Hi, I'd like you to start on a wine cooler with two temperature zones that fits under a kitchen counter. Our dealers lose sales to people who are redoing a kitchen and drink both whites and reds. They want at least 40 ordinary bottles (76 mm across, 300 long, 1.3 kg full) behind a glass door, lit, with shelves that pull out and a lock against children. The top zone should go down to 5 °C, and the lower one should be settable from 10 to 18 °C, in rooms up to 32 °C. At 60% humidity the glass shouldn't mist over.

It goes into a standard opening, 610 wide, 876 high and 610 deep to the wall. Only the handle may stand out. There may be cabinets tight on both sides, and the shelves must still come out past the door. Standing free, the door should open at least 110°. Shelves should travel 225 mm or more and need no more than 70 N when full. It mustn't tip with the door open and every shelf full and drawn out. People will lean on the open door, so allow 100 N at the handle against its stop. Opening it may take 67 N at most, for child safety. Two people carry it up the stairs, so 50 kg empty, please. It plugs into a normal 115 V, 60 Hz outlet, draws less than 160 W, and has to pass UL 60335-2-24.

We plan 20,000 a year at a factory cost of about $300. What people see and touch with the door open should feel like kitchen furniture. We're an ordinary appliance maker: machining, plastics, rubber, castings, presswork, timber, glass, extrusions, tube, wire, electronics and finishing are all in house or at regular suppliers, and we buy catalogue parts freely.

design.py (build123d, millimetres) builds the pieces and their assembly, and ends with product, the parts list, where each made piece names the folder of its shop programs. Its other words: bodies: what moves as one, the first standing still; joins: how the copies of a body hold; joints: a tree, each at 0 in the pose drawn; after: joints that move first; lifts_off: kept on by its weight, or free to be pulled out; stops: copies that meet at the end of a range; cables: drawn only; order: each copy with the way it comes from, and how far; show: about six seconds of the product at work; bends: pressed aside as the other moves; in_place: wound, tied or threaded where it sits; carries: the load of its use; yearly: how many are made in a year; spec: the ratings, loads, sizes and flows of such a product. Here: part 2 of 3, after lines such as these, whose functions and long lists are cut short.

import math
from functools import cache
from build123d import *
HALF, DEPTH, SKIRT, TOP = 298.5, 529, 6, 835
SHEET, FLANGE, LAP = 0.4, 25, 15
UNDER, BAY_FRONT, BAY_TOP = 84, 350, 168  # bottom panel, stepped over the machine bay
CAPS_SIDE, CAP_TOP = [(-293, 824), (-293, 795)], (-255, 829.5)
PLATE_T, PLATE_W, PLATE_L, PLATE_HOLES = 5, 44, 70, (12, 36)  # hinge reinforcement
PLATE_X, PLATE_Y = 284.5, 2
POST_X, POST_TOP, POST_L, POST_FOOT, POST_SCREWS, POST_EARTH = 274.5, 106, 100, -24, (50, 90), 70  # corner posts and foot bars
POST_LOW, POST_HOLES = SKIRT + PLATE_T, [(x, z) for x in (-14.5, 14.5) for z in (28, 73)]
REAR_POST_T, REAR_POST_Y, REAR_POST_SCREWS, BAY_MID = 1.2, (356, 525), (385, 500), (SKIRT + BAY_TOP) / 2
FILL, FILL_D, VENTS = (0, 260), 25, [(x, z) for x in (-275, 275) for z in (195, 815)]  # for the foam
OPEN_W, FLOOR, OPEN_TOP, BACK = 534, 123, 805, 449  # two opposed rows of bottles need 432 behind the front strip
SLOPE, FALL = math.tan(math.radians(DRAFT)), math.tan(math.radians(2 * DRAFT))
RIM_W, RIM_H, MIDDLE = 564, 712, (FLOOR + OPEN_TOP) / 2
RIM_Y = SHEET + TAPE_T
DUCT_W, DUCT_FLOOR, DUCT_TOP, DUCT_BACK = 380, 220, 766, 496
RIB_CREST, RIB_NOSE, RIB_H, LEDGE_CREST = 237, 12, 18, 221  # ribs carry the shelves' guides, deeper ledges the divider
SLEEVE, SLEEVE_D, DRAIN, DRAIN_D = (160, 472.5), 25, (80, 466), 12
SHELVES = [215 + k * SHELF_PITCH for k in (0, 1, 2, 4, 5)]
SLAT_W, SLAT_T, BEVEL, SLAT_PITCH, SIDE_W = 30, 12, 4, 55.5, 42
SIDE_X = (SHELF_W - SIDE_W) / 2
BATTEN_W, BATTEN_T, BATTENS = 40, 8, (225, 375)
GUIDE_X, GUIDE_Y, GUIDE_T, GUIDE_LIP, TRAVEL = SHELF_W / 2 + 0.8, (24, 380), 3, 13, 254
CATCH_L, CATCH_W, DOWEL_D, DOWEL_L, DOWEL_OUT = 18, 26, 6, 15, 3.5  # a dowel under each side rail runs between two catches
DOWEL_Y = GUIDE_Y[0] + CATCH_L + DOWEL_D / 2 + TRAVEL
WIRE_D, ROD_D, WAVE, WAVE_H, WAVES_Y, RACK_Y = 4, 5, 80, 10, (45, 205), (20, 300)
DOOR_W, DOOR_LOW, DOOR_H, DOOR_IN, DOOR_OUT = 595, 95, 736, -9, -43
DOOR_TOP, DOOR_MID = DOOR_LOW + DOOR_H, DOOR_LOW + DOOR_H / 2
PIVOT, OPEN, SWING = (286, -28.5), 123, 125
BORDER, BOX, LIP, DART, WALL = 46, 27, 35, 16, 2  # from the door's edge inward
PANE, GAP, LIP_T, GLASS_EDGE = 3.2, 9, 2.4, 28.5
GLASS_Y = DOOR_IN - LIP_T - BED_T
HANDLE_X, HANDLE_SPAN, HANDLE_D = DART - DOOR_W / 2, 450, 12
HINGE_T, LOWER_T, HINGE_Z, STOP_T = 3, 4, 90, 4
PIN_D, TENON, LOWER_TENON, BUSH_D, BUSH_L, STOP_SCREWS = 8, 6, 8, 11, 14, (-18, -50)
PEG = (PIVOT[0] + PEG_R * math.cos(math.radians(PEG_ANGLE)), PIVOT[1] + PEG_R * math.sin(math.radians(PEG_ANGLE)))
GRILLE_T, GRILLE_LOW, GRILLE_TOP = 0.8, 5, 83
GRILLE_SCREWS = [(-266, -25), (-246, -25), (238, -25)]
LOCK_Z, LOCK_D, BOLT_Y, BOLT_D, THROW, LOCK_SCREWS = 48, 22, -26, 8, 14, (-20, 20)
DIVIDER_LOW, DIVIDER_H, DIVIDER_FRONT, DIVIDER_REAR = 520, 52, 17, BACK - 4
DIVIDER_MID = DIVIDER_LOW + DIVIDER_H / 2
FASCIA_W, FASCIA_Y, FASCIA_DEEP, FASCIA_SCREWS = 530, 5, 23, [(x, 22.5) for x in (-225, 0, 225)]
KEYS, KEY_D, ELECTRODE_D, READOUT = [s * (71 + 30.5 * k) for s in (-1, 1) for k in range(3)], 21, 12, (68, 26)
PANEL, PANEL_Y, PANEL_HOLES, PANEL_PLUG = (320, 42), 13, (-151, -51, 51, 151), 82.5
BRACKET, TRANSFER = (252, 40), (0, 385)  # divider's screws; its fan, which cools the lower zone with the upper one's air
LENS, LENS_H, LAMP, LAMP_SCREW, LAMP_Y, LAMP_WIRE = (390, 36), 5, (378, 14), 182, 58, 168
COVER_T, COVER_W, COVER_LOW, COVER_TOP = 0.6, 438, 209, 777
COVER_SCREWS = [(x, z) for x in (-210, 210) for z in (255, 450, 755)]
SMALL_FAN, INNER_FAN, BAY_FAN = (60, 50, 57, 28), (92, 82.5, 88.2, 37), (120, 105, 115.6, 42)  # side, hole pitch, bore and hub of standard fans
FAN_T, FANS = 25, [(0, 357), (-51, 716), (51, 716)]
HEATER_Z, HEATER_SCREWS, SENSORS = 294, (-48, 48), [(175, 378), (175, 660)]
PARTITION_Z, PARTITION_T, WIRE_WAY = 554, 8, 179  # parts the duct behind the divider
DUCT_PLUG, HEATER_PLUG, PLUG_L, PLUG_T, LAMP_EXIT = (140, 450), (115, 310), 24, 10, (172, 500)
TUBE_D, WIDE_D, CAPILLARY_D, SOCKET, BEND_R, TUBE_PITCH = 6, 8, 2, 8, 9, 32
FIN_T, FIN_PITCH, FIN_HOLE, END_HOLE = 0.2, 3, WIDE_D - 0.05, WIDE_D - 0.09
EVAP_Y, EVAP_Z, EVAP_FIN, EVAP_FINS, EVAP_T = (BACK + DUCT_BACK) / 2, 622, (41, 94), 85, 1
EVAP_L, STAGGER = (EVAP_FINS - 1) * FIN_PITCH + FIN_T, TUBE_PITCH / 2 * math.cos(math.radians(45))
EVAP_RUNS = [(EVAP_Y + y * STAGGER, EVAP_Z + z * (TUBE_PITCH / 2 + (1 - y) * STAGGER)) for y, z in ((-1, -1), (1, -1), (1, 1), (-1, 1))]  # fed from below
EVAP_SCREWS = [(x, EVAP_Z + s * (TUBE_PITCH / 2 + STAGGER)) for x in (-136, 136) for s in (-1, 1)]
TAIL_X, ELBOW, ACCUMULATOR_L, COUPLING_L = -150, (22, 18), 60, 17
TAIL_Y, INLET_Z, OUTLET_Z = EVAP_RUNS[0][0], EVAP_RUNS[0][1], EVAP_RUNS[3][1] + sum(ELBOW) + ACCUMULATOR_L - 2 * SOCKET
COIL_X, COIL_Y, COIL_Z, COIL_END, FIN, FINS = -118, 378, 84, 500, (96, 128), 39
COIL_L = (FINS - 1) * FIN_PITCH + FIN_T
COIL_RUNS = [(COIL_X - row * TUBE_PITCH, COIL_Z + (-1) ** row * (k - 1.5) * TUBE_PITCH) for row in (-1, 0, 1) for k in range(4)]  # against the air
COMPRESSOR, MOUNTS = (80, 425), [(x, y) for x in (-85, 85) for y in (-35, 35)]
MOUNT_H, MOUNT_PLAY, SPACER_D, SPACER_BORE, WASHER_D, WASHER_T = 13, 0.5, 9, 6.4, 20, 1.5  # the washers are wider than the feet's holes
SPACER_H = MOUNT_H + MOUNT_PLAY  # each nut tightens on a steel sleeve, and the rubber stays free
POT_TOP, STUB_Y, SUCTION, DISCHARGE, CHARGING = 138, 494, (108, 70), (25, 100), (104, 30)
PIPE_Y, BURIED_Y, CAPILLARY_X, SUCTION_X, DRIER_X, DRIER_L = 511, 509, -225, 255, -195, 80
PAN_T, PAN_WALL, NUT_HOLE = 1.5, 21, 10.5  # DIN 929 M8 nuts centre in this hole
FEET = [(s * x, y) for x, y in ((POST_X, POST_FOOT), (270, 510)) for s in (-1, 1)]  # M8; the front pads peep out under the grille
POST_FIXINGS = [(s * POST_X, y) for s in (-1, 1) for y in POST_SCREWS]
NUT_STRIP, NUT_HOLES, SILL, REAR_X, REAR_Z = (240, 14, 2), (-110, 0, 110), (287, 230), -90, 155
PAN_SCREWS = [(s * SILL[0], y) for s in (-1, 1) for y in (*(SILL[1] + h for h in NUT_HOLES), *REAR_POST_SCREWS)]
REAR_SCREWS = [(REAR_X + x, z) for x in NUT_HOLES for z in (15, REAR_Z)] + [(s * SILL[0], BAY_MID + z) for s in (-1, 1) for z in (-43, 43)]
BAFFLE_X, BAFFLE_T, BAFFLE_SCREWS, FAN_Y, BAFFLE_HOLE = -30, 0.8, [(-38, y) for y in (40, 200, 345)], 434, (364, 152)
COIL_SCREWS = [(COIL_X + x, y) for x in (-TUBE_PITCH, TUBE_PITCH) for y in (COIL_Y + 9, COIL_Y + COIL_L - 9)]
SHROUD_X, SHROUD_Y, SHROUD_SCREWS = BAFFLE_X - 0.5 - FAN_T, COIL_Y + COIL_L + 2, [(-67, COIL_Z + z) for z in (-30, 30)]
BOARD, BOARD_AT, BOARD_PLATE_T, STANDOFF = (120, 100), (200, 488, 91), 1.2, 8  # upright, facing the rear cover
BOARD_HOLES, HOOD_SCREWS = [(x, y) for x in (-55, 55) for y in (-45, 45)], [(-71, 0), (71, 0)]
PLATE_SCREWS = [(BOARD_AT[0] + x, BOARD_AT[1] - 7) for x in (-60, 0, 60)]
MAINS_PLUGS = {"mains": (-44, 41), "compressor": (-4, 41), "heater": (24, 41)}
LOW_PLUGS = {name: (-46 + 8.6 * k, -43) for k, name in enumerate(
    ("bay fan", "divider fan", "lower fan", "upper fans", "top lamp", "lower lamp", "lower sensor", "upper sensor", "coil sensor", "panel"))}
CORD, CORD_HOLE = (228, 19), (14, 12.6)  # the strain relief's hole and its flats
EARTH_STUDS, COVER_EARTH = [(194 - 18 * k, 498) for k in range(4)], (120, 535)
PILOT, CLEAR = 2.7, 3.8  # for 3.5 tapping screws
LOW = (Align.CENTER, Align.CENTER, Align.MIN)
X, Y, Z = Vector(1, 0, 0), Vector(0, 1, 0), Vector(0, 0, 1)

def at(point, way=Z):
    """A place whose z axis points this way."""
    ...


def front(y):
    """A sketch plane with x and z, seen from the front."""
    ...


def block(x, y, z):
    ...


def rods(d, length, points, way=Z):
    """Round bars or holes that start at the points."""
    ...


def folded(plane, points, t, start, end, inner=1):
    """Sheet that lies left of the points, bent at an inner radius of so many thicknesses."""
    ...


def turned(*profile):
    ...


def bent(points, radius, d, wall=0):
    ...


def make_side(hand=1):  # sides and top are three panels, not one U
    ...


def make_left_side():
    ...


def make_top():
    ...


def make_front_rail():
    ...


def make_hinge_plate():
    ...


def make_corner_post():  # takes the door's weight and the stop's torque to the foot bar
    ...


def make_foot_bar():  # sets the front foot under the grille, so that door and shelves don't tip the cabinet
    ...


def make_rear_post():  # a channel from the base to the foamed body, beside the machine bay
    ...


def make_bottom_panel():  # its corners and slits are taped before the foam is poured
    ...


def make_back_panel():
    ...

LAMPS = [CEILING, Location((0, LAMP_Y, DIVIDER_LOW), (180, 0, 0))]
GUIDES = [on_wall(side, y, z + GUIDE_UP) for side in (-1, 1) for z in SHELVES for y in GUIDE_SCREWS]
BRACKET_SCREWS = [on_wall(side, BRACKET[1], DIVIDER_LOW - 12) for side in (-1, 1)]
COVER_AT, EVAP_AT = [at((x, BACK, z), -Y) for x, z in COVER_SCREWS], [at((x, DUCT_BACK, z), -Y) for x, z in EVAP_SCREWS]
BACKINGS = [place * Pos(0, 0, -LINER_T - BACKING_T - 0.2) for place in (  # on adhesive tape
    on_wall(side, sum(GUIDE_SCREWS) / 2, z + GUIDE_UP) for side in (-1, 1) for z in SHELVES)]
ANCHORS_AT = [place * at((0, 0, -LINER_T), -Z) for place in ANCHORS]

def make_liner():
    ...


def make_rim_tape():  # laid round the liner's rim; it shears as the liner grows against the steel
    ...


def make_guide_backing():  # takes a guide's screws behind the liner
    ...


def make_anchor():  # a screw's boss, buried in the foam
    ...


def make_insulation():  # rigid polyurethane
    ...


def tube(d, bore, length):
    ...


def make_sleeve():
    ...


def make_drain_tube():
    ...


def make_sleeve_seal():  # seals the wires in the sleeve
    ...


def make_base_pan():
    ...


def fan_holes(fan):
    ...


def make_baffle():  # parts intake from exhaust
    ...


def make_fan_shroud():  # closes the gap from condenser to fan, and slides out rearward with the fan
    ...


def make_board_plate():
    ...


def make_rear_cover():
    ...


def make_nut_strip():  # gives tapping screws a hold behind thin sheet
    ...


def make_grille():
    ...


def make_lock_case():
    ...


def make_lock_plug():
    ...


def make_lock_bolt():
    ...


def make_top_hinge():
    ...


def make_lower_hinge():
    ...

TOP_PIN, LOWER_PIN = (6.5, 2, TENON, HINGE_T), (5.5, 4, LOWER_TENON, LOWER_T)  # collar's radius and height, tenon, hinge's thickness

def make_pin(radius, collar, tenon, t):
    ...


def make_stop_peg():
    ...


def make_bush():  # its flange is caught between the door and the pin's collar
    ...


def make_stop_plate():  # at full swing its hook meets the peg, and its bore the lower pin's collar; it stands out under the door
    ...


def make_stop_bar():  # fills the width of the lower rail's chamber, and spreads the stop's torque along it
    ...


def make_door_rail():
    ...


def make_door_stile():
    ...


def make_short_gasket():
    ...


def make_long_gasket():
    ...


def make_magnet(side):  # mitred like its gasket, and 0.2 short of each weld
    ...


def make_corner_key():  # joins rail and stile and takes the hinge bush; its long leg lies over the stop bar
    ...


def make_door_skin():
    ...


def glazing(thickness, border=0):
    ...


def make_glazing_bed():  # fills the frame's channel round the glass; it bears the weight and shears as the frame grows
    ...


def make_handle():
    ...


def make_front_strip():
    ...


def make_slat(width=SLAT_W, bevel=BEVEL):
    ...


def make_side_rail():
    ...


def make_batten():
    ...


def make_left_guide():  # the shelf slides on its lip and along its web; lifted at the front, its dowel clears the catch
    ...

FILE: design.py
def make_right_guide():
    return mirror(make_left_guide(), Plane.YZ)


WAVE_POINTS = [(WAVE / 2 * k, 0, 0 if k % 2 else WAVE_H) for k in range(-6, 7)]
WAVE_R = 8
WAVE_DIP = WAVE_R * (math.hypot(1, 2 * WAVE_H / WAVE) - 1)

ROD_Z = FLOOR + WAVE_H - 2 * WAVE_DIP - ROD_D / 2 + 0.04  # under the crests


def make_wave_wire():
    return bent(WAVE_POINTS, WAVE_R, WIRE_D)


def make_rack_wire():
    with BuildPart() as wire:
        Cylinder(ROD_D / 2, RACK_Y[1] - RACK_Y[0], align=LOW)
    return wire.part


# ---- Divider, controls and lamps

HALF_H, FAN_SEAT = DIVIDER_H / 2, (DIVIDER_H - FAN_T) / 2
DIVIDER_BOSSES = FASCIA_SCREWS + [(s * x, y) for s in (-1, 1) for x, y in (BRACKET, (LAMP_SCREW, LAMP_Y))]


def divider_tub(inset):
    """One half's outside, or its hollow; the wide front is open and goes into the fascia."""
    side = [(261, DIVIDER_FRONT - 4 * inset), (259, 105), (RIB_CREST - 4, 135), (RIB_CREST - 1.5 - DIVIDER_REAR * SLOPE, DIVIDER_REAR)]
    with BuildPart() as half:
        with BuildSketch(Plane(Z * HALF_H, X, -Z)):
            Polygon(*[(x, -y) for x, y in side], *[(-x, -y) for x, y in side[::-1]], align=None)
            offset(amount=-inset, kind=Kind.INTERSECTION)
            fillet(vertices().sort_by(Axis.Y)[:6], 8 - inset)
        extrude(amount=HALF_H - inset, taper=1)
        fillet(half.edges().group_by(Axis.Z)[0].sort_by(Axis.Y)[1:], 3 - inset)
    return half.part


def make_divider_half():  # two shells round foam cores
    with BuildPart() as half:
        add(divider_tub(0))
        add(divider_tub(WALL), mode=Mode.SUBTRACT)
        with BuildSketch(Plane.XY.offset(WALL)):
            with Locations(DIVIDER_BOSSES):
                Circle(3.6)
        extrude(amount=11, taper=1)
        with Locations(DIVIDER_BOSSES):
            Cone(1.25, 1.4, WALL + 11, align=LOW, mode=Mode.SUBTRACT)
        with Locations((*TRANSFER, 0)):  # the fan is clamped between the halves' collars, on their pins
            add(turned((28, WALL), (30, WALL), (29.8, FAN_SEAT), (28.2, FAN_SEAT)))
            with Locations(fan_holes(SMALL_FAN)):
                Cone(2.25, 1.95, FAN_SEAT + 3.5, align=LOW)
        with BuildSketch(), Locations(TRANSFER):
            with GridLocations(7, 0, 7, 1):
                Rectangle(4, 60)
            Circle(27, mode=Mode.INTERSECT)
        extrude(amount=WALL, mode=Mode.SUBTRACT)
        add(rods(7, WALL, [(-LAMP_WIRE, LAMP_Y)]), mode=Mode.SUBTRACT)
        add(rods(10, DEPTH, [(0, 0, HALF_H)], Y), mode=Mode.SUBTRACT)  # wire way
    return half.part


CORE = (180, 330, DIVIDER_H - 2 * WALL)


def make_divider_core():
    with BuildPart() as core:
        Box(*CORE)
    return core.part


def fascia_cap(inset):
    with BuildPart() as cap:
        with BuildSketch(Plane.XY.offset(inset)):
            RectangleRounded(FASCIA_W - 2 * inset, DIVIDER_H + 2 * WALL - 2 * inset - 0.4, 3 - inset)
        extrude(amount=FASCIA_DEEP - inset, taper=-0.55)
        fillet(cap.edges().group_by(Axis.Z)[0], 2.4 - inset)
    return cap.part


def make_fascia(drilled=True):  # face down; smoked, with finger dips for the touch keys
    with BuildPart() as fascia:
        add(fascia_cap(0))
        add(fascia_cap(WALL - 0.1).moved(Pos(0, 0, 0.1)), mode=Mode.SUBTRACT)
        with BuildSketch(Plane.XY.offset(WALL)):
            with Locations([(x, 0) for x in PANEL_HOLES]):
                Circle(2.7)
        extrude(amount=PANEL_Y - FASCIA_Y - WALL, taper=1)
        add(rods(1.7, 8, [(x, 0, 1.5) for x in PANEL_HOLES]), mode=Mode.SUBTRACT)
        with Locations([(x, 0) for x in KEYS]):
            Cone(KEY_D / 2, KEY_D / 2 - 0.7, 0.7, align=LOW, mode=Mode.SUBTRACT)
        Box(READOUT[0] + 0.4, READOUT[1] + 0.4, WALL, align=LOW, mode=Mode.SUBTRACT)
        if drilled:
            add(rods(CLEAR, 80, [(x, -40, y - FASCIA_Y) for x, y in FASCIA_SCREWS], Y), mode=Mode.SUBTRACT)
    return fascia.part


WIPER = [(FASCIA_Y, 0), (FASCIA_Y, 5), (FASCIA_Y - 1.2, 5), (FASCIA_Y - 1.2, 1.2), (GLASS_Y - 2, 1.2), (GLASS_Y - 2, 0)]
WIPER_L = 510


def make_wiper():  # the glass bends its blade by 2, and the zones stay apart
    with BuildPart() as wiper:
        with BuildSketch(Plane.YZ):
            Polygon(*WIPER, align=None)
        extrude(amount=WIPER_L / 2, both=True)
    return wiper.part


BRACKET_REACH = OPEN_W / 2 - BRACKET[1] * SLOPE - BRACKET[0]


def make_divider_bracket():
    with BuildPart() as bracket:
        add(folded(Plane.YZ, [(-6, 0), (12, 0), (12, BRACKET_REACH + 6)], 1, -8, 8))
        add(rods(CLEAR, 1, [(0, 0, 0)]) + rods(CLEAR, 1, [(0, 11, BRACKET_REACH)], Y), mode=Mode.SUBTRACT)
    return bracket.part


def board(size, thickness, d, holes):
    with BuildPart() as card:
        with BuildSketch():
            Rectangle(*size)
            with Locations(holes):
                Circle(d / 2, mode=Mode.SUBTRACT)
        extrude(amount=thickness)
    return card.part


def make_panel_board():
    return board(PANEL, 1.6, 3.2, [(x, 0) for x in PANEL_HOLES])


def make_lamp_board():
    return board(LAMP, 1, 3.7, [(-LAMP_SCREW, 0), (LAMP_SCREW, 0)])


def make_main_board():
    return board(BOARD, 1.6, 3.2, BOARD_HOLES)


def tray(size, height, radius, inset=0, taper=2):
    """A drafted tray's outside, or its hollow, with the rim on z = 0."""
    with BuildPart() as body:
        with BuildSketch():
            RectangleRounded(size[0] - 2 * inset, size[1] - 2 * inset, radius - inset)
        extrude(amount=height - inset, taper=taper)
        fillet(body.edges().group_by(Axis.Z)[-1], 2.8 - inset)
    return body.part


def make_lens():
    ends = [(-LAMP_SCREW, 0), (LAMP_SCREW, 0)]
    with BuildPart() as lens:
        add(tray(LENS, LENS_H, 5))
        add(tray(LENS, LENS_H, 5, 1.8), mode=Mode.SUBTRACT)
        add(rods(7, LENS_H - 1, [(*p, 1) for p in ends]))  # these press the board to its seat
        add(rods(CLEAR, LENS_H, ends), mode=Mode.SUBTRACT)
    return lens.part


HOOD, HOOD_H = (BOARD[0] + 10, BOARD[1] + 10), 38


def make_board_hood():  # goes on over the plugged-in wires
    with BuildPart() as hood:
        add(tray(HOOD, HOOD_H, 5, taper=1))
        with BuildSketch():
            SlotOverall(2 * HOOD_SCREWS[1][0] + 12, 12)
        extrude(amount=3, taper=1)
        add(tray(HOOD, HOOD_H, 5, WALL, 1), mode=Mode.SUBTRACT)
        add(rods(CLEAR, 3, HOOD_SCREWS), mode=Mode.SUBTRACT)
        with BuildSketch():  # notches: mains on one side, 12 V on the other
            Rectangle(11, HOOD[1] + 4)
        extrude(amount=20, taper=1, mode=Mode.SUBTRACT)
    return hood.part


# ---- Air duct


def make_duct_cover():
    with BuildPart() as cover:
        with BuildSketch(front(BACK)):
            with Locations((0, COVER_LOW)):
                RectangleRounded(COVER_W, COVER_TOP - COVER_LOW, 6, align=(Align.CENTER, Align.MIN))
            with BuildLine(mode=Mode.PRIVATE):
                arcs = [CenterArc((0, 0), r, a + 330 / r, 90 - 660 / r) for r in (24, 32.5, 41) for a in (45, 135, 225, 315)]
            with Locations(FANS):
                for arc in arcs:
                    SlotArc(arc, 6, mode=Mode.SUBTRACT)
                Circle(14, mode=Mode.SUBTRACT)  # the fan's hub shows here
                with Locations(fan_holes(INNER_FAN)):
                    Circle(2.6, mode=Mode.SUBTRACT)
            with Locations((0, 255), (0, 590)), GridLocations(12, 0, 21, 1):  # return air
                SlotOverall(26, 6, rotation=90, mode=Mode.SUBTRACT)
            with Locations(SENSORS), GridLocations(0, 15, 1, 3):
                SlotOverall(40, 5, mode=Mode.SUBTRACT)
            with Locations((0, 470)):
                SlotOverall(34, 3, rotation=90, mode=Mode.SUBTRACT)
            with Locations(COVER_SCREWS + [(x, HEATER_Z) for x in HEATER_SCREWS] + [(x, z - 26) for x, z in SENSORS]):
                Circle(CLEAR / 2, mode=Mode.SUBTRACT)
            with Locations((0, DIVIDER_MID)):
                Circle(6, mode=Mode.SUBTRACT)
            with Locations(COVER_EARTH):
                Circle(2.15, mode=Mode.SUBTRACT)
            with Locations([(s * COVER_W / 2, DIVIDER_LOW - 22) for s in (-1, 1)]):  # clear of the divider's ledges
                RectangleRounded(34, 60, 3, mode=Mode.SUBTRACT)
        extrude(amount=COVER_T)
    return cover.part


def make_partition():  # shuts the upper zone's duct off from the lower one's
    x, back = DUCT_W / 2, DUCT_W / 2 - (DUCT_BACK - BACK) * SLOPE
    with BuildPart() as partition:
        with BuildSketch():
            Polygon((-x, BACK), (x, BACK), (back, DUCT_BACK), (-back, DUCT_BACK), align=None)
            fillet(vertices().group_by(Axis.Y)[-1], 10)
            with Locations((WIRE_WAY, BACK)):
                SlotOverall(16, 6, rotation=90, mode=Mode.SUBTRACT)
            with Locations(DRAIN):
                Circle(3.85, mode=Mode.SUBTRACT)  # grips the trough's spout
        extrude(amount=PARTITION_T)
    return partition.part


def make_fan_frame(fan):
    side, _, bore, hub = fan
    with BuildPart() as frame:
        with BuildSketch(Plane.XY, Plane.XY.offset(FAN_T - 4)):
            RectangleRounded(side, side, 4)
        extrude(amount=4)
        Cylinder(side / 2 - 0.2, FAN_T, align=LOW)
        Cylinder(bore / 2, FAN_T, align=LOW, mode=Mode.SUBTRACT)
        Cylinder(hub / 2, 3, align=LOW)
        for angle in (45, 135):
            Box(bore + 1, 4, 3, rotation=(0, 0, angle), align=LOW)
        add(rods(4.3, FAN_T, fan_holes(fan)), mode=Mode.SUBTRACT)
    return frame.part


def make_fan_rotor(fan):
    bore, hub = fan[2:]
    with BuildPart() as rotor:
        with Locations((0, 0, 14)):
            Cylinder(hub / 2, 21.4)
            with PolarLocations((bore + hub) / 4 - 3.5, 7):
                Box((bore - hub) / 2 + 1, 22, 1.2, rotation=(50, 0, 0))
    return rotor.part


def make_heater():  # finned element in a heat-proof carrier
    with BuildPart() as heater:
        Box(108, 22, 13, align=LOW)
        Box(84, 22, 18, align=LOW)
        add(rods(PILOT, 13, [(x, 0) for x in HEATER_SCREWS]), mode=Mode.SUBTRACT)
    return heater.part


def make_sensor():  # probe in a screw-on holder
    with BuildPart() as sensor:
        Box(10, 12, 13, align=LOW)
        add(rods(5, 30, [(0, 0, 5)], -Y))
        add(rods(PILOT, 13, [(0, 0)]), mode=Mode.SUBTRACT)
    return sensor.part


# ---- Cooling circuit

CAPILLARY_Y, JOINT_Y = BURIED_Y - (TUBE_D + CAPILLARY_D) / 2, TAIL_Y + ELBOW[1] + 0.5
EVAP_END = TAIL_X + ELBOW[0] - SOCKET

IN_COIL, IN_STUB, (HOT_X, HOT_Z), (COOL_X, COOL_Z) = COIL_END - SOCKET, STUB_Y - SOCKET, COIL_RUNS[0], COIL_RUNS[-1]
EXCHANGER = [(TAIL_X, 520), (150, 520), (150, 360), (CAPILLARY_X, 360)]  # in the foam, 1 m of capillary is soldered to the suction pipe
# the loops let the compressor shake: 1 mm of it puts 17 MPa in the discharge pipe and 36 in the suction pipe
SUCTION_LOOP = [(CAPILLARY_X, 200), (SUCTION_X, 200), (SUCTION_X, 155), (45, 155), (45, 30), (76, 30), (76, 125), (SUCTION[0], 125), (SUCTION[0], SUCTION[1] - SOCKET)]
DISCHARGE_LOOP = [(HOT_X, PIPE_Y, HOT_Z), (HOT_X, PIPE_Y, 159), *((-14, y, z) for y, z in ((PIPE_Y, 159), (400, 159), (400, 50), (PIPE_Y, 50))),
                  *((DISCHARGE[0], PIPE_Y, z) for z in (50, DISCHARGE[1]))]


def in_plane(y, points):
    return [(x, y, z) for x, z in points]


def u_bend(leg):
    return [(0, 0, 0), (0, 0, leg), (TUBE_PITCH, 0, leg), (TUBE_PITCH, 0, 0)], TUBE_PITCH / 2


PIPES = {  # corner points, bend radius, diameter, wall
    "evaporator": (*u_bend(EVAP_L / 2 + 21 - EVAP_END), WIDE_D, 0.9),
    "hairpin": (*u_bend(COIL_END - COIL_Y + 21), WIDE_D, 0.9),
    "return": (*u_bend(28), TUBE_D, 0.6),
    "elbow": ([(ELBOW[0], 0, 0), (0, 0, 0), (0, 0, ELBOW[1])], BEND_R, TUBE_D, 0.6),
    "discharge": ([(HOT_X, IN_COIL, HOT_Z), *DISCHARGE_LOOP, (DISCHARGE[0], IN_STUB, DISCHARGE[1])], BEND_R, TUBE_D, 0.6),
    "liquid": ([(COOL_X, IN_COIL, COOL_Z), (COOL_X, PIPE_Y + 7, COOL_Z), (DRIER_X, PIPE_Y + 7, COOL_Z), (DRIER_X, IN_COIL, COOL_Z)], BEND_R, TUBE_D, 0.6),
    "capillary": ([(TAIL_X, JOINT_Y, INLET_Z), *in_plane(CAPILLARY_Y, [(TAIL_X, INLET_Z), *EXCHANGER, (CAPILLARY_X, COOL_Z)]),  # 1.4 m of 0.6 bore
                   *((x, COIL_END - DRIER_L + y, COOL_Z) for x, y in ((CAPILLARY_X, -20), (DRIER_X, -20), (DRIER_X, SOCKET)))], [4] + [BEND_R] * 7, CAPILLARY_D, 0.7),
    "suction": ([(TAIL_X, JOINT_Y, OUTLET_Z), *in_plane(BURIED_Y, [(TAIL_X, OUTLET_Z), *EXCHANGER, *SUCTION_LOOP])], BEND_R, TUBE_D, 0.6)}


def make_pipe(name):
    return bent(*PIPES[name])


EVAP_STACK = EVAP_FIN, EVAP_FINS, [(y - EVAP_Y, z - EVAP_Z) for y, z in EVAP_RUNS]
COIL_STACK = FIN, FINS, [(x - COIL_X, z - COIL_Z) for x, z in COIL_RUNS]


def make_fins(size, count, holes):  # each fin's drawn collars lie on the tubes and space the next fin
    length = (count - 1) * FIN_PITCH + FIN_T
    with BuildPart() as fins:
        with BuildSketch(*[Plane.XY.offset(k * FIN_PITCH) for k in range(count)]):
            Rectangle(*size)
        extrude(amount=FIN_T)
        add(rods(FIN_HOLE + 2 * FIN_T, length, holes))
        add(rods(FIN_HOLE, length, holes), mode=Mode.SUBTRACT)
    return fins.part


def make_evaporator_end():
    x, h = EVAP_L / 2, EVAP_FIN[1] / 2
    with BuildPart() as end:
        add(folded(Plane.XY, [(x + 17, DUCT_BACK), (x, DUCT_BACK), (x, BACK + 2)], EVAP_T, -h, h))
        add(rods(END_HOLE, EVAP_T, [(x, y, z - EVAP_Z) for y, z in EVAP_RUNS], X), mode=Mode.SUBTRACT)
        add(rods(CLEAR, EVAP_T, [(px, DUCT_BACK, z - EVAP_Z) for px, z in EVAP_SCREWS[2:]], -Y), mode=Mode.SUBTRACT)
    return end.part


def make_accumulator():  # fed from below, it keeps liquid from the suction pipe
    a = TUBE_D / 2 + 0.1
    outside = [(a + 0.7, 0), (a + 0.7, SOCKET), (11, SOCKET + 6)]
    inside = [(10.3, SOCKET + 6.4), (a, SOCKET + 0.4), (a, 0)]
    other_end = lambda points: [(r, ACCUMULATOR_L - z) for r, z in points[::-1]]
    return turned(*outside, *other_end(inside + outside), *inside)


def make_coupling(d):  # joins the 6 mm tube to one of this size without a flame; drawn as pressed
    return turned((TUBE_D / 2, 0), (5, 0), (5, COUPLING_L), (d / 2, COUPLING_L), (d / 2, SOCKET + 1), (TUBE_D / 2, SOCKET + 0.5))


TROUGH, TROUGH_H, TROUGH_FALL, TROUGH_FEET = (340, 46), 12.5, 0.02, (-160, 160)
SPOUT, SPOUT_L = (DRAIN[0], EVAP_Y - DRAIN[1], TROUGH_H - 2), 17


def gutter(inset=0):
    """The trough's outside, or its hollow; the floor falls to the spout from both ends."""
    with BuildPart() as body:
        with BuildSketch():
            RectangleRounded(TROUGH[0] - 2 * inset, TROUGH[1] - 2 * inset, 5 - inset)
        extrude(amount=TROUGH_H + 1, taper=2)
        for s in (-1, 1):
            split(bisect_by=Plane((DRAIN[0], 0, TROUGH_H - inset), z_dir=(s * TROUGH_FALL, 0, 1)), keep=Keep.BOTTOM)
    return body.part


def make_trough():  # rim down; it lies under the fins and all cold pipes
    with BuildPart() as trough:
        add(gutter())
        with Locations([(x, 0, TROUGH_H - 7) for x in TROUGH_FEET]):
            Cone(2, 1.8, 7, align=LOW)
        with Locations(SPOUT):
            add(turned((0, 0), (4.05, 0), (3.89, SPOUT_L), (0, SPOUT_L)))
            Cone(2.6, 2.4, SPOUT_L, align=LOW, mode=Mode.SUBTRACT)
        add(gutter(1.5), mode=Mode.SUBTRACT)
    return trough.part


TRAY, TRAY_H, POST_H = (140, 104), 22, 12


def make_drip_tray():  # rim down; warmed by the compressor
    with BuildPart() as pan:
        add(tray(TRAY, TRAY_H, 12))
        add(tray(TRAY, TRAY_H, 12, 1.5), mode=Mode.SUBTRACT)
        with Locations((0, 0, TRAY_H - POST_H - 2)):  # a tower keeps the screw hole above the water
            Cone(6, 6.5, POST_H + 2, align=LOW)
        with Locations((0, 0, TRAY_H - POST_H)):
            Cone(4.3, 4.8, POST_H, align=LOW, mode=Mode.SUBTRACT)
        Cylinder(2.25, TRAY_H, align=LOW, mode=Mode.SUBTRACT)
    return pan.part


def make_condenser_end():  # its tongue reaches to the fan shroud
    w, tongue = FIN[0] / 2, SHROUD_X - 1.5 - COIL_X
    with BuildPart() as end:
        add([folded(Plane.YZ, [(-1, 152), (-1, SKIRT), (16, SKIRT)], 1, -w, w), block((-tongue, tongue), (-1, 0), (COIL_Z - 46, COIL_Z + 46))])
        add(rods(END_HOLE, 1, [(x - COIL_X, 0, z) for x, z in COIL_RUNS], -Y), mode=Mode.SUBTRACT)
        add(rods(PILOT, 1, [(COIL_X - x, 0, z) for x, z in SHROUD_SCREWS], -Y), mode=Mode.SUBTRACT)
        add(rods(PILOT, 1, [(x - COIL_X, y - COIL_Y, SKIRT) for x, y in COIL_SCREWS if y < FAN_Y]), mode=Mode.SUBTRACT)
    return end.part


FOOT_Z = SKIRT + 7


def make_compressor():
    cx, cy = COMPRESSOR
    with BuildPart() as unit:
        with BuildSketch(Plane.XY.offset(FOOT_Z + 1)):
            RectangleRounded(150, 120, 55)
        extrude(amount=POT_TOP - FOOT_Z - 1)
        fillet(unit.edges().filter_by(Plane.XY), 28)
        with BuildSketch(Plane.XY.offset(FOOT_Z)):
            RectangleRounded(196, 96, 12)
            with Locations(MOUNTS):
                Circle(8, mode=Mode.SUBTRACT)
        extrude(amount=2.5)
        add([block((70, 105), (-22, 22), (55, 105)), *rods(8, POST_H + 1, [(0, 0, POT_TOP - 1)])])  # starter and protector; tray post
        add(rods(4, 10, [(0, 0, POT_TOP + POST_H)], -Z), mode=Mode.SUBTRACT)
        add(rods(TUBE_D, 45, [(CHARGING[0] - cx, PIPE_Y + 7 - cy, CHARGING[1])], -Y))  # pinched and brazed shut after charging
        outlet, (x, z), y = (DISCHARGE[0] - cx, STUB_Y - cy, DISCHARGE[1]), SUCTION, BURIED_Y - cy
        inlet = [(x - cx, 50, z - 22), (x - cx, y, z - 22), (x - cx, y, z)]
        add([*rods(WIDE_D, 30, [outlet], -Y), bent(inlet, 12, WIDE_D)])
        add([*rods(TUBE_D + 0.2, 30, [outlet], -Y), bent(inlet, 12, TUBE_D + 0.2)], mode=Mode.SUBTRACT)
        with Locations(inlet[-1]):  # flared, to find the suction pipe as the base rises
            add(turned((3.1, 0), (4, 0), (5.6, 2), (4.7, 2)))
    return unit.part


def make_mount():
    bore = SPACER_D / 2 + MOUNT_PLAY
    return turned((bore, 0), (11, 0), (11, 7), (8, 7), (8, 9.5), (9.5, 9.5), (8, MOUNT_H), (bore, MOUNT_H))


def make_drier():  # takes the 6 mm tube at z = 0 and the capillary at the far end
    a, b, end = TUBE_D / 2 + 0.1, CAPILLARY_D / 2 + 0.1, DRIER_L
    return turned((a, 0), (a + 0.7, 0), (a + 0.7, 10), (8, 11), (8, end - 12), (b + 0.7, end - 8), (b + 0.7, end),
                  (b, end), (b, end - SOCKET - 0.5), (a, end - SOCKET - 1.5))


# ---- Standard parts


def screw(d, length, head, height, pointed=False):
    tip = [(0.1 * d, -length), (d / 2, 0.8 * d - length)] if pointed else [(0.38 * d, -length), (d / 2, 0.12 * d - length)]
    with BuildPart() as piece:
        add(turned((0, -length), *tip, (d / 2, 0), (head / 2, 0), (head / 2, 0.5 * height), (0.3 * head, height), (0, height)))
        for angle in (0, 90):
            with Locations((0, 0, height)):
                Box(0.5 * head, 0.2 * d, height, rotation=(0, 0, angle), mode=Mode.SUBTRACT)
    return piece.part


def tapping(d, length):
    return screw(d, length, 1.9 * d, 0.83 * d, True)


def nut(d, flats, height):
    with BuildPart() as piece:
        with BuildSketch():
            RegularPolygon(flats / 2, 6, major_radius=False)
            Circle(d / 2, mode=Mode.SUBTRACT)
        extrude(amount=height)
    return piece.part


def make_sunk_screw():  # ISO 10642 M5 x 10
    with BuildPart() as piece:
        add(turned((0, -10), (2, -10), (2.5, -9.5), (2.5, -3.1), (5.6, 0), (0, 0)))
        with BuildSketch():
            RegularPolygon(1.5, 6, major_radius=False)
        extrude(amount=-2, mode=Mode.SUBTRACT)
    return piece.part


def make_connector(width):
    with BuildPart() as pair:
        Box(width, PLUG_L, PLUG_T, align=LOW)
    return pair.part


def make_divider_plug():  # a socket that snaps into the duct cover, with the divider's plug in it
    return turned((0, -16), (5.6, -16), (6.5, -1.6), (6.5, 0), (6, 0), (6, COVER_T), (7.5, COVER_T), (7.5, 2.6), (4.5, 2.6), (4.5, 15), (0, 15))


def make_strain_relief():
    r = CORD_HOLE[0] / 2
    with BuildPart() as bush:
        add(turned((4, -10.8), (r - 1, -10.8), (r + 0.5, -PAN_T), (r, -PAN_T), (r, 0), (4, 0)))
        Box(20, CORD_HOLE[1], 30, mode=Mode.INTERSECT)
        add(tube(17, 8, 7.2))
    return bush.part


def make_ring_terminal():
    with BuildPart() as tag:
        Cylinder(4, 0.8, align=LOW)
        add([block((-2, 2), (0, 9), (0, 0.8)), *rods(4.4, 10, [(0, 8, 2.2)], Y)])
        Cylinder(2.15, 0.8, align=LOW, mode=Mode.SUBTRACT)
    return tag.part


def make_plug():  # NEMA 5-15P
    with BuildPart() as plug:
        for z, size in ((0, (26, 27)), (26, (15, 13))):
            with BuildSketch(Plane.XY.offset(z)):
                RectangleRounded(*size, 5)
        loft()
        add(rods(11, 20, [(0, 0, 26)]) + rods(4.75, 20.6, [(0, -6.7, 0)], -Z))
        add([block((x - 0.76, x + 0.76), (2, 8.35), (-17.5, 0)) for x in (-6.35, 6.35)])
    return plug.part


# ---- Places


def across(a, b, way):
    """A place at a, with x toward b and z this way."""
    return Plane(origin=a, x_dir=Vector(b) - Vector(a), z_dir=way).location


def bridging(points, way):
    """A U-bend's place from the first point to the second, from the third to the fourth, and so on."""
    return [across(a, b, way) for a, b in zip(points[::2], points[1::2])]


DOOR = Pos(*PIVOT, 0) * Rot(0, 0, OPEN) * Pos(-PIVOT[0], -PIVOT[1], 0)
RAILS = [DOOR * Pos(0, 0, DOOR_LOW), DOOR * Pos(0, 0, DOOR_TOP) * Rot(0, 180, 0)]
STILES = [DOOR * Pos(s * DOOR_W / 2, 0, DOOR_MID) * Rot(0, -90 * s, 0) for s in (-1, 1)]
KEY_Z = SHEET + WALL + 0.1
CORNERS = [DOOR * Location((s * PIVOT[0], PIVOT[1], z), (flip, 0, 90 - 90 * s)) for s in (-1, 1) for z, flip in ((DOOR_LOW + KEY_Z, 0), (DOOR_TOP - KEY_Z, 180))]
PANEL_AT, PANEL_FRONT = at((0, PANEL_Y, DIVIDER_MID), Y), at((0, PANEL_Y, DIVIDER_MID), -Y)
BAY_FAN_AT, SMALL_FAN_AT = at((SHROUD_X + FAN_T, FAN_Y, COIL_Z), -X), Pos(*TRANSFER, DIVIDER_LOW + FAN_SEAT)
FANS_AT = [at((x, BACK, z), Y) for x, z in FANS]
SENSORS_AT = [at((x, BACK, z - 26), Y) for x, z in SENSORS] + [at((EVAP_L / 2 + EVAP_T, DUCT_BACK - 10, EVAP_Z), X) * Rot(0, 0, -90)]
FEET_AT = [(COMPRESSOR[0] + x, COMPRESSOR[1] + y) for x, y in MOUNTS]
ON_POST, ON_COVER = Location((POST_X, POST_EARTH, POST_LOW), (0, 0, 90)), at((COVER_EARTH[0], BACK, COVER_EARTH[1]), Y)
EARTHS = [*(Pos(*p, SKIRT) for p in EARTH_STUDS), ON_COVER, ON_POST]
ON_PLATE, ON_BOARD = at(BOARD_AT, Y), at(BOARD_AT, Y) * Pos(0, 0, STANDOFF + 1.6)
HAIRPINS, RETURNS = bridging(in_plane(COIL_END, COIL_RUNS), -Y), bridging(in_plane(IN_COIL, COIL_RUNS[1:]), Y)
RETURNS += bridging([(EVAP_END + SOCKET, *p) for p in EVAP_RUNS[1:]], -X)
ELBOWS = [Plane((TAIL_X, TAIL_Y, z), a, b).location for z, a, b in ((INLET_Z, X, Y), (EVAP_RUNS[3][1], X, Z), (OUTLET_Z, -Z, Y))]
CONNECTORS = [at((x, DUCT_BACK, z), -Y) for x, z in (DUCT_PLUG, HEATER_PLUG)] + [at((BAFFLE_X, 470, 156), -X) * Rot(0, 0, 90)]
UNDERSIDE, COVER_Y, PLUG_AT = SKIRT - PAN_T, BACK - COVER_T, at((-100, 640, 13.5), X)

if __name__ == "__main__":
    slat, side_rail, batten, strip = make_slat(), make_side_rail(), make_batten(), make_front_strip()
    left_guide, right_guide, backing = make_left_guide(), make_right_guide(), make_guide_backing()
    door_rail, stile, key, bush = make_door_rail(), make_door_stile(), make_corner_key(), make_bush()
    post, half, lens, lamp, anchor = make_corner_post(), make_divider_half(), make_lens(), make_lamp_board(), make_anchor()
    sheet_screw, boss_screw, fan_screw, guide_screw = tapping(3.5, 9.5), tapping(3.5, 13), tapping(4.8, 13), tapping(4.2, 13)
    dowel, hinge_screw = turned((0, 0), (3, 0), (3, DOWEL_L - 1), (2, DOWEL_L), (0, DOWEL_L)), screw(5, 10, 9.5, 2.75)
    fan_frame, fan_rotor = make_fan_frame(INNER_FAN), make_fan_rotor(INNER_FAN)
    grommet = turned((4, -1.5), (8, -1.5), (8, 0), (6, 0), (6, 0.8), (8, 0.8), (8, 2.3), (4, 2.3))
    weld_nut = nut(8, 14, 6.5) + Pos(0, 0, -0.9) * tube(NUT_HOLE - 0.1, 8, 0.9)
    assembly = Compound(children=[
        Location() * make_side(),  # Right side-1
        Location() * make_left_side(),  # Left side-1
        Location() * make_top(),  # Top panel-1
        Location() * make_front_rail(),  # Front rail-1
        Pos(PLATE_X, PLATE_Y, TOP - SHEET - PLATE_T) * make_hinge_plate(),  # Hinge plate-1
        *[Pos(s * POST_X, 0, 0) * post for s in (-1, 1)],  # Corner post
        *[Pos(s * POST_X, 0, 0) * make_foot_bar() for s in (-1, 1)],  # Foot bar
        *[Location((0, 0, BAY_MID), (0, a, 0)) * make_rear_post() for a in (180, 0)],  # Rear post
        Location() * make_liner(),  # Liner-1
        at((0, RIM_Y, MIDDLE), -Y) * make_rim_tape(),  # Rim tape-1
        *[place * backing for place in BACKINGS],  # Guide backing
        *[place * anchor for place in ANCHORS_AT],  # Anchor
        Location() * make_bottom_panel(),  # Bottom panel-1
        *[Location((s * SILL[0], SILL[1], SKIRT + SHEET), (0, 0, 90)) * make_nut_strip() for s in (-1, 1)],  # Nut strip
        at((REAR_X, DEPTH - 2 * SHEET, REAR_Z), -Y) * make_nut_strip(),  # Nut strip-3
        Location() * make_back_panel(),  # Back panel-1
        Pos(FILL[0], DEPTH, FILL[1]) * block((-25, 25), (0, 0.2), (-25, 25)),  # Foil patch-1
        Pos(*SLEEVE, BAY_TOP - 2) * make_sleeve(),  # Sleeve-1
        Pos(*DRAIN, BAY_TOP - 5) * make_drain_tube(),  # Drain tube-1
        Location() * make_insulation(),  # Insulation-1
        *[at((x, 0, z), -Y) * turned((0, -2.2), (1.2, -2.2), (1.8, -SHEET), (1.5, -SHEET), (1.5, 0), (2.5, 0), (2, 0.8), (0, 1)) for x, z in (*CAPS_SIDE, CAP_TOP)],  # Hole cap
        Pos(0, 0, PARTITION_Z) * make_partition(),  # Partition-1
        Location((0, EVAP_Y, PARTITION_Z + PARTITION_T + TROUGH_H), (180, 0, 0)) * make_trough(),  # Trough-1
        at((-EVAP_L / 2, EVAP_Y, EVAP_Z), X) * make_fins(*EVAP_STACK),  # Evaporator fins-1
        *[Location((0, 0, EVAP_Z), (0, a, 0)) * make_evaporator_end() for a in (180, 0)],  # Evaporator end

        *[place * make_pipe("evaporator") for place in bridging([(EVAP_END, *p) for p in EVAP_RUNS], X)],  # Evaporator tube
        *[place * make_pipe("elbow") for place in ELBOWS],  # Elbow
        ELBOWS[1] * Pos(0, 0, ELBOW[1] - SOCKET) * make_accumulator(),  # Accumulator-1
        ELBOWS[0] * Pos(0, 0, ELBOW[1] - SOCKET) * make_coupling(CAPILLARY_D),  # Reducer-1
        ELBOWS[2] * Pos(0, 0, ELBOW[1] - SOCKET) * make_coupling(TUBE_D),  # Coupling-1
        *[place * Pos(0, 0, EVAP_T) * boss_screw for place in EVAP_AT],  # Evaporator screw
        Pos(*SLEEVE, DUCT_FLOOR - 15) * make_sleeve_seal(),  # Sleeve seal-1
        Location() * make_base_pan(),  # Base pan-1
        *[Pos(*p, SKIRT + PLATE_T * (p[1] < POST_L)) * weld_nut for p in FEET],  # Weld nut
        *[Pos(*p, 0) * (nut(8, 27, UNDERSIDE) + rods(8, UNDERSIDE + 30, [(0, 0)])) for p in FEET],  # Levelling foot
        *[at((*p, UNDERSIDE), -Z) * screw(5, 8, 9.5, 2.75) for p in POST_FIXINGS],  # Post screw
        *[Pos(*p, UNDERSIDE) * turned((0, 0), (3, 0), (3, 25), (0, 25)) for p in FEET_AT],  # Compressor stud
        Location() * make_board_plate(),  # Board plate-1
        *[ON_PLATE * Pos(*p, 0) * tube(4.2, 3, STANDOFF) for p in BOARD_HOLES],  # Standoff
        *[Pos(*p, UNDERSIDE) * turned((0, 0), (2, 0), (2, 10), (0, 10)) for p in EARTH_STUDS],  # Earth stud
        ON_POST * Pos(0, 0, 0.8) * tube(8, 4.3, 0.8),  # Lock washer-1
        ON_POST * Pos(0, 0, 1.6) * screw(4, 6, 8, 3.1),  # Shell earth screw-1
        ON_COVER * at((0, 0, -COVER_T), -Z) * screw(4, 8, 7.6, 2.2),  # Earth screw-1
        *[place * make_ring_terminal() for place in EARTHS],  # Earth terminal
        *[place * Pos(0, 0, 0.8) * (nut(4, 7, 4.6) + tube(10, 4, 0.8)) for place in EARTHS[:-1]],  # Earth nut
        Location() * make_baffle(),  # Baffle-1
        BAY_FAN_AT * make_fan_frame(BAY_FAN),  # Condenser fan-1
        BAY_FAN_AT * make_fan_rotor(BAY_FAN),  # Condenser fan rotor-1
        Location() * make_fan_shroud(),  # Fan shroud-1
        *[BAY_FAN_AT * Pos(*p, FAN_T + 1) * fan_screw for p in fan_holes(BAY_FAN)],  # Fan screw
        *[at((x, SHROUD_Y, z), Y) * sheet_screw for x, z in SHROUD_SCREWS],  # Shroud screw
        at((COIL_X, COIL_Y, COIL_Z), Y) * make_fins(*COIL_STACK),  # Condenser fins-1
        *[Location((COIL_X, y, 0), (0, 0, a)) * make_condenser_end() for y, a in ((COIL_Y, 0), (COIL_Y + COIL_L, 180))],  # Condenser end
        *[place * make_pipe("hairpin") for place in HAIRPINS],  # Hairpin
        *[place * make_pipe("return") for place in RETURNS],  # Return bend
        Pos(*COMPRESSOR, 0) * make_compressor(),  # Compressor-1
        *[Pos(*p, SKIRT) * make_mount() for p in FEET_AT],  # Compressor mount
        *[Pos(*p, SKIRT) * tube(SPACER_D, SPACER_BORE, SPACER_H) for p in FEET_AT],  # Mount sleeve
        *[Pos(*p, SKIRT + SPACER_H) * tube(WASHER_D, SPACER_BORE, WASHER_T) for p in FEET_AT],  # Mount washer
        *[Pos(*p, SKIRT + SPACER_H + WASHER_T) * (nut(6, 10, 5.2) + Pos(0, 0, 5.2) * tube(9, 6, 1.8)) for p in FEET_AT],  # Mount nut
        Location() * make_pipe("discharge"),  # Discharge pipe-1
        Location() * make_pipe("liquid"),  # Liquid pipe-1
        at((DRIER_X, COIL_END, COOL_Z), -Y) * make_drier(),  # Drier-1
        Location() * make_pipe("capillary"),  # Capillary-1
        Location() * make_pipe("suction"),  # Suction pipe-1
        Location((*COMPRESSOR, POT_TOP + TRAY_H), (180, 0, 0)) * make_drip_tray(),  # Drip tray-1
        Pos(*COMPRESSOR, POT_TOP + POST_H + 2) * screw(4, 8, 8, 3.1),  # Tray screw-1
        ON_PLATE * Pos(0, 0, STANDOFF) * make_main_board(),  # Main board-1
        *[ON_BOARD * Pos(*p, 0) * screw(3, 6, 5.6, 2.4) for p in BOARD_HOLES],  # Board screw
        ON_PLATE * Pos(0, 0, BOARD_PLATE_T) * make_board_hood(),  # Board hood-1
        *[at((*p, UNDERSIDE), -Z) * sheet_screw for p in BAFFLE_SCREWS + COIL_SCREWS + PLATE_SCREWS + PAN_SCREWS],  # Base screw
        *[ON_PLATE * Pos(*p, BOARD_PLATE_T + 3) * sheet_screw for p in HOOD_SCREWS],  # Hood screw
        at((CORD[0], DEPTH - SHEET, CORD[1]), Y) * make_strain_relief(),  # Strain relief-1
        PLUG_AT * make_plug(),  # Plug-1
        Location() * make_rear_cover(),  # Rear cover-1
        *[at((x, DEPTH, z), Y) * sheet_screw for x, z in REAR_SCREWS],  # Rear screw
        Location() * make_duct_cover(),  # Duct cover-1
        at((BAFFLE_X, *BAFFLE_HOLE), X) * grommet,  # Grommet-1
        CONNECTORS[0] * make_connector(24),  # Duct plug-1
        *[place * make_connector(10) for place in CONNECTORS[1:]],  # Wire plug
        at((0, BACK, DIVIDER_MID), -Y) * make_divider_plug(),  # Divider plug-1
        *[place * fan_frame for place in FANS_AT],  # Zone fan
        *[place * fan_rotor for place in FANS_AT],  # Zone fan rotor
        *[place * at((*p, -COVER_T), -Z) * fan_screw for place in FANS_AT for p in fan_holes(INNER_FAN)],  # Fan screw
        at((0, BACK, HEATER_Z), Y) * make_heater(),  # Heater-1
        *[place * make_sensor() for place in SENSORS_AT],  # Sensor
        *[at((x, COVER_Y, z), -Y) * boss_screw for x, z in [(x, HEATER_Z) for x in HEATER_SCREWS] + [(x, z - 26) for x, z in SENSORS] + COVER_SCREWS],  # Duct screw
        *[place * lamp for place in LAMPS],  # Lamp board
        *[place * lens for place in LAMPS],  # Lens
        *[place * Pos(x, 0, LENS_H) * tapping(3.5, 16) for place in LAMPS for x in (-LAMP_SCREW, LAMP_SCREW)],  # Lens screw
        Pos(0, 0, DIVIDER_LOW) * half,  # Divider half-1
        Location((0, 0, DIVIDER_LOW + DIVIDER_H), (0, 180, 0)) * half,  # Divider half-2
        *[Pos(s * (CORE[0] / 2 + 37), 270, DIVIDER_MID) * make_divider_core() for s in (-1, 1)],  # Divider core
        SMALL_FAN_AT * make_fan_frame(SMALL_FAN),  # Divider fan-1
        SMALL_FAN_AT * make_fan_rotor(SMALL_FAN),  # Divider fan rotor-1
        Pos(0, DIVIDER_REAR - 0.3, DIVIDER_MID + 10) * block((-212, 212), (0, 5.5), (0, 12)),  # Divider seal-1
        at((0, FASCIA_Y, DIVIDER_MID), Y) * make_fascia(),  # Fascia-1
        PANEL_AT * make_panel_board(),  # Panel board-1
        PANEL_FRONT * Box(*READOUT, PANEL_Y - FASCIA_Y, align=LOW),  # Readout-1
        *[PANEL_FRONT * Pos(x, 0, 0) * tube(ELECTRODE_D, ELECTRODE_D - 1, PANEL_Y - FASCIA_Y - WALL) for x in KEYS],  # Touch electrode
        *[PANEL_AT * Pos(x, 0, 1.6) * tapping(2.2, 6.5) for x in PANEL_HOLES],  # Panel screw
        *[at((*p, DIVIDER_MID + s * (HALF_H + WALL)), Z * s) * boss_screw for s in (-1, 1) for p in FASCIA_SCREWS],  # Fascia screw
        Pos(0, 0, DIVIDER_LOW + 1) * make_wiper(),  # Wiper-1
        *[place * make_divider_bracket() for place in BRACKET_SCREWS],  # Divider bracket
        *[place * p * boss_screw for place in BRACKET_SCREWS for p in (Pos(0, 0, 1), at((0, 11, BRACKET_REACH), -Y))],  # Bracket screw
        *[Pos(0, y, FLOOR + WIRE_D / 2 - WAVE_DIP) * make_wave_wire() for y in WAVES_Y],  # Wave wire
        *[at((x, RACK_Y[0], ROD_Z), Y) * make_rack_wire() for x, _, _ in WAVE_POINTS[2:-1:2]],  # Rack wire
        *[Pos(0, 0, z) * strip for z in SHELVES],  # Front strip
        *[Pos(k * SLAT_PITCH, 0, z) * slat for z in SHELVES for k in range(-3, 4)],  # Slat
        *[Pos(s * SIDE_X, 0, z) * side_rail for z in SHELVES for s in (-1, 1)],  # Side rail
        *[Pos(0, y, z) * batten for z in SHELVES for y in BATTENS],  # Batten
        *[Pos(s * SIDE_X, DOWEL_Y, z - DOWEL_OUT) * dowel for z in SHELVES for s in (-1, 1)],  # Stop dowel
        *[at((-GUIDE_X, 0, z), X) * left_guide for z in SHELVES],  # Left guide
        *[at((GUIDE_X, 0, z), -X) * right_guide for z in SHELVES],  # Right guide
        *[place * Pos(0, 0, 2.5) * guide_screw for place in GUIDES],  # Guide screw
        Location() * make_lower_hinge(),  # Lower hinge-1
        Location() * make_top_hinge(),  # Top hinge-1
        Pos(*PIVOT, HINGE_Z) * make_pin(*LOWER_PIN),  # Lower pin-1
        at((*PIVOT, TOP), -Z) * make_pin(*TOP_PIN),  # Top pin-1
        Pos(*PEG, HINGE_Z) * make_stop_peg(),  # Stop peg-1
        *[at((POST_X + x, -LOWER_T, z), -Y) * hinge_screw for x, z in POST_HOLES],  # Hinge screw
        *[Pos(PLATE_X, PLATE_Y + h, TOP + HINGE_T) * hinge_screw for h in PLATE_HOLES],  # Hinge screw
        Location() * make_grille(),  # Grille-1
        *[Pos(*p, GRILLE_TOP) * sheet_screw for p in GRILLE_SCREWS],  # Grille screw
        Location() * make_lock_case(),  # Lock case-1
        at((0, DOOR_OUT + GRILLE_T + 10, LOCK_Z), -Y) * make_lock_plug(),  # Lock plug-1
        Pos(0, BOLT_Y, GRILLE_TOP - GRILLE_T - 24) * make_lock_bolt(),  # Lock bolt-1
        *[Pos(x, BOLT_Y, GRILLE_TOP) * screw(4, 8, 8, 3.1) for x in LOCK_SCREWS],  # Lock screw
        *[DOOR * at((0, GLASS_Y - k * (PANE + GAP), DOOR_MID), -Y) * glazing(PANE) for k in range(3)],  # Pane
        *[DOOR * at((0, GLASS_Y - PANE - k * (PANE + GAP), DOOR_MID), -Y) * glazing(GAP, BORDER) for k in range(2)],  # Pane spacer
        DOOR * at((0, GLASS_Y, DOOR_MID), -Y) * make_glazing_bed(),  # Glazing bed-1
        *[place * door_rail for place in RAILS],  # Door rail
        *[place * stile for place in STILES],  # Door stile
        *[place * key for place in CORNERS],  # Corner key
        DOOR * make_door_skin(),  # Door skin-1
        DOOR * Pos(HANDLE_X, DOOR_OUT, DOOR_MID) * make_handle(),  # Handle-1
        *[DOOR * at((HANDLE_X, DOOR_OUT + SHEET + WALL, DOOR_MID + s * HANDLE_SPAN / 2), Y) * screw(5, 12, 9.5, 3.7) for s in (-1, 1)],  # Handle screw
        *[place * make_short_gasket() for place in RAILS],  # Short gasket
        *[place * make_long_gasket() for place in STILES],  # Long gasket
        *[place * make_magnet(DOOR_W) for place in RAILS],  # Short magnet
        *[place * make_magnet(DOOR_H) for place in STILES],  # Long magnet
        DOOR * Pos(*PIVOT, DOOR_LOW - STOP_T) * make_stop_plate(),  # Stop plate-1
        *[DOOR * at((PIVOT[0] + x, PIVOT[1], DOOR_LOW - STOP_T), -Z) * make_sunk_screw() for x in STOP_SCREWS],  # Stop screw
        DOOR * Pos(*PIVOT, DOOR_LOW + SHEET + WALL) * make_stop_bar(),  # Stop bar-1
        *[DOOR * place * bush for place in (Pos(*PIVOT, DOOR_LOW), at((*PIVOT, DOOR_TOP), -Z))],  # Hinge bush
    ])

# ---- Product


def names(piece, first, last=None):
    """Copies 1 to first, or first to last."""
    return [f"{piece}-{k}" for k in (range(first, last + 1) if last else range(1, first + 1))]


def made(material, finish, *pieces, **more):
    return {p: {"folder": p.lower().replace(" ", "_"), "material": material, "finish": finish, **more} for p in pieces}


def bought(what, finish, *pieces, **more):
    return {p: {"bought": what, "finish": finish, **more} for p in pieces}


def thread(male, d, pitch, start, end):
    return {"male": male, "d": d, "pitch": pitch, "from": start, "to": end}


def put(copies, way, travel):
    return {"put": [copies] if isinstance(copies, str) else copies, "from": list(way), "travel": travel}


def led(copy, *moves):
    return {"put": [copy] if isinstance(copy, str) else copy, "path": [list(Vector(m)) for m in moves]}


def group(name, first, *steps):
    return {"group": name, "steps": [{"put": [first] if isinstance(first, str) else first}, *steps]}


def joined(how, one, others):
    return [[other, one, how] for other in others]


def shelf(k):
    """The copies of one shelf: strip, slats and side rails, battens, dowels."""
    own = lambda piece, n: names(piece, k * n + 1, k * n + n)
    return own("Front strip", 1), own("Slat", 7) + own("Side rail", 2), own("Batten", 2), own("Stop dowel", 2)


def shelf_steps(k):
    """A shelf is built, lifted over its catches and pushed home; it comes out the same way."""
    strip, slats, battens, dowels = shelf(k)
    return [group(f"shelf {k + 1}", strip, put(slats, Y, 12), put(battens, -Z, 12), put(dowels, -Z, 15)),
            led(f"@shelf {k + 1}", -Y * (TRAVEL - 1), Z * (DOWEL_OUT + 0.2), -Y * 200)]


def shelf_joins(k):
    strip, slats, battens, dowels = shelf(k)
    return [j for across in strip + battens for j in joined("glue", across, slats)] + [[d, slats[7 + n % 2], "glue"] for n, d in enumerate(dowels)]


def cable(d, finish, *points):
    p = [Vector(q) for q in points]
    ways = [(b - a).normalized() for a, b in zip(p[:1] + p, p[1:] + p[-1:])]
    return {"d": d, "finish": finish, "through": [["cabinet", list(q), list(w)] for q, w in zip(p, ways)]}


def leads(plug, first, *more):
    """The wires from a plug on the main board, out through the hood's notch; each run ends at a connector or at the load."""
    mains = plug in MAINS_PLUGS
    (x, y), pitch, side, d = (MAINS_PLUGS[plug], 7.92, 1, 1.8) if mains else (LOW_PLUGS[plug], 2 if "sensor" in plug else 2.5, -1, 1.2)
    notch, wires = [(ON_BOARD * Pos(0, side * v, z)).position for v, z in ((46, 12), (52, 4), (59, 1))], []
    for k, finish in enumerate(("black plastic", "white plastic" if mains else "red plastic", "yellow plastic", "blue plastic")[:4 if plug == "panel" else 2]):
        pad, aside = (ON_BOARD * Pos(x + k * pitch, y, 0)).position, Vector(1.8 * (k % 2) - 0.9, 0, 1.2 * (k // 2))
        runs = [[Vector(p) + aside for p in run] for run in (notch + first, *more)]
        wires += [cable(d, finish, *run) for run in ([pad, pad + Y * 16, *runs[0]], *runs[1:])]
    return wires


def riser(side):
    """Up through the sleeve: 12 V before its middle, mains behind."""
    x, y = SLEEVE
    return [(x + 18, y + side, 148)] + [(x, y + side, z) for z in (BAY_TOP - 10, BAY_TOP, DUCT_FLOOR - 8, DUCT_FLOOR + 6, DUCT_FLOOR + 30)]
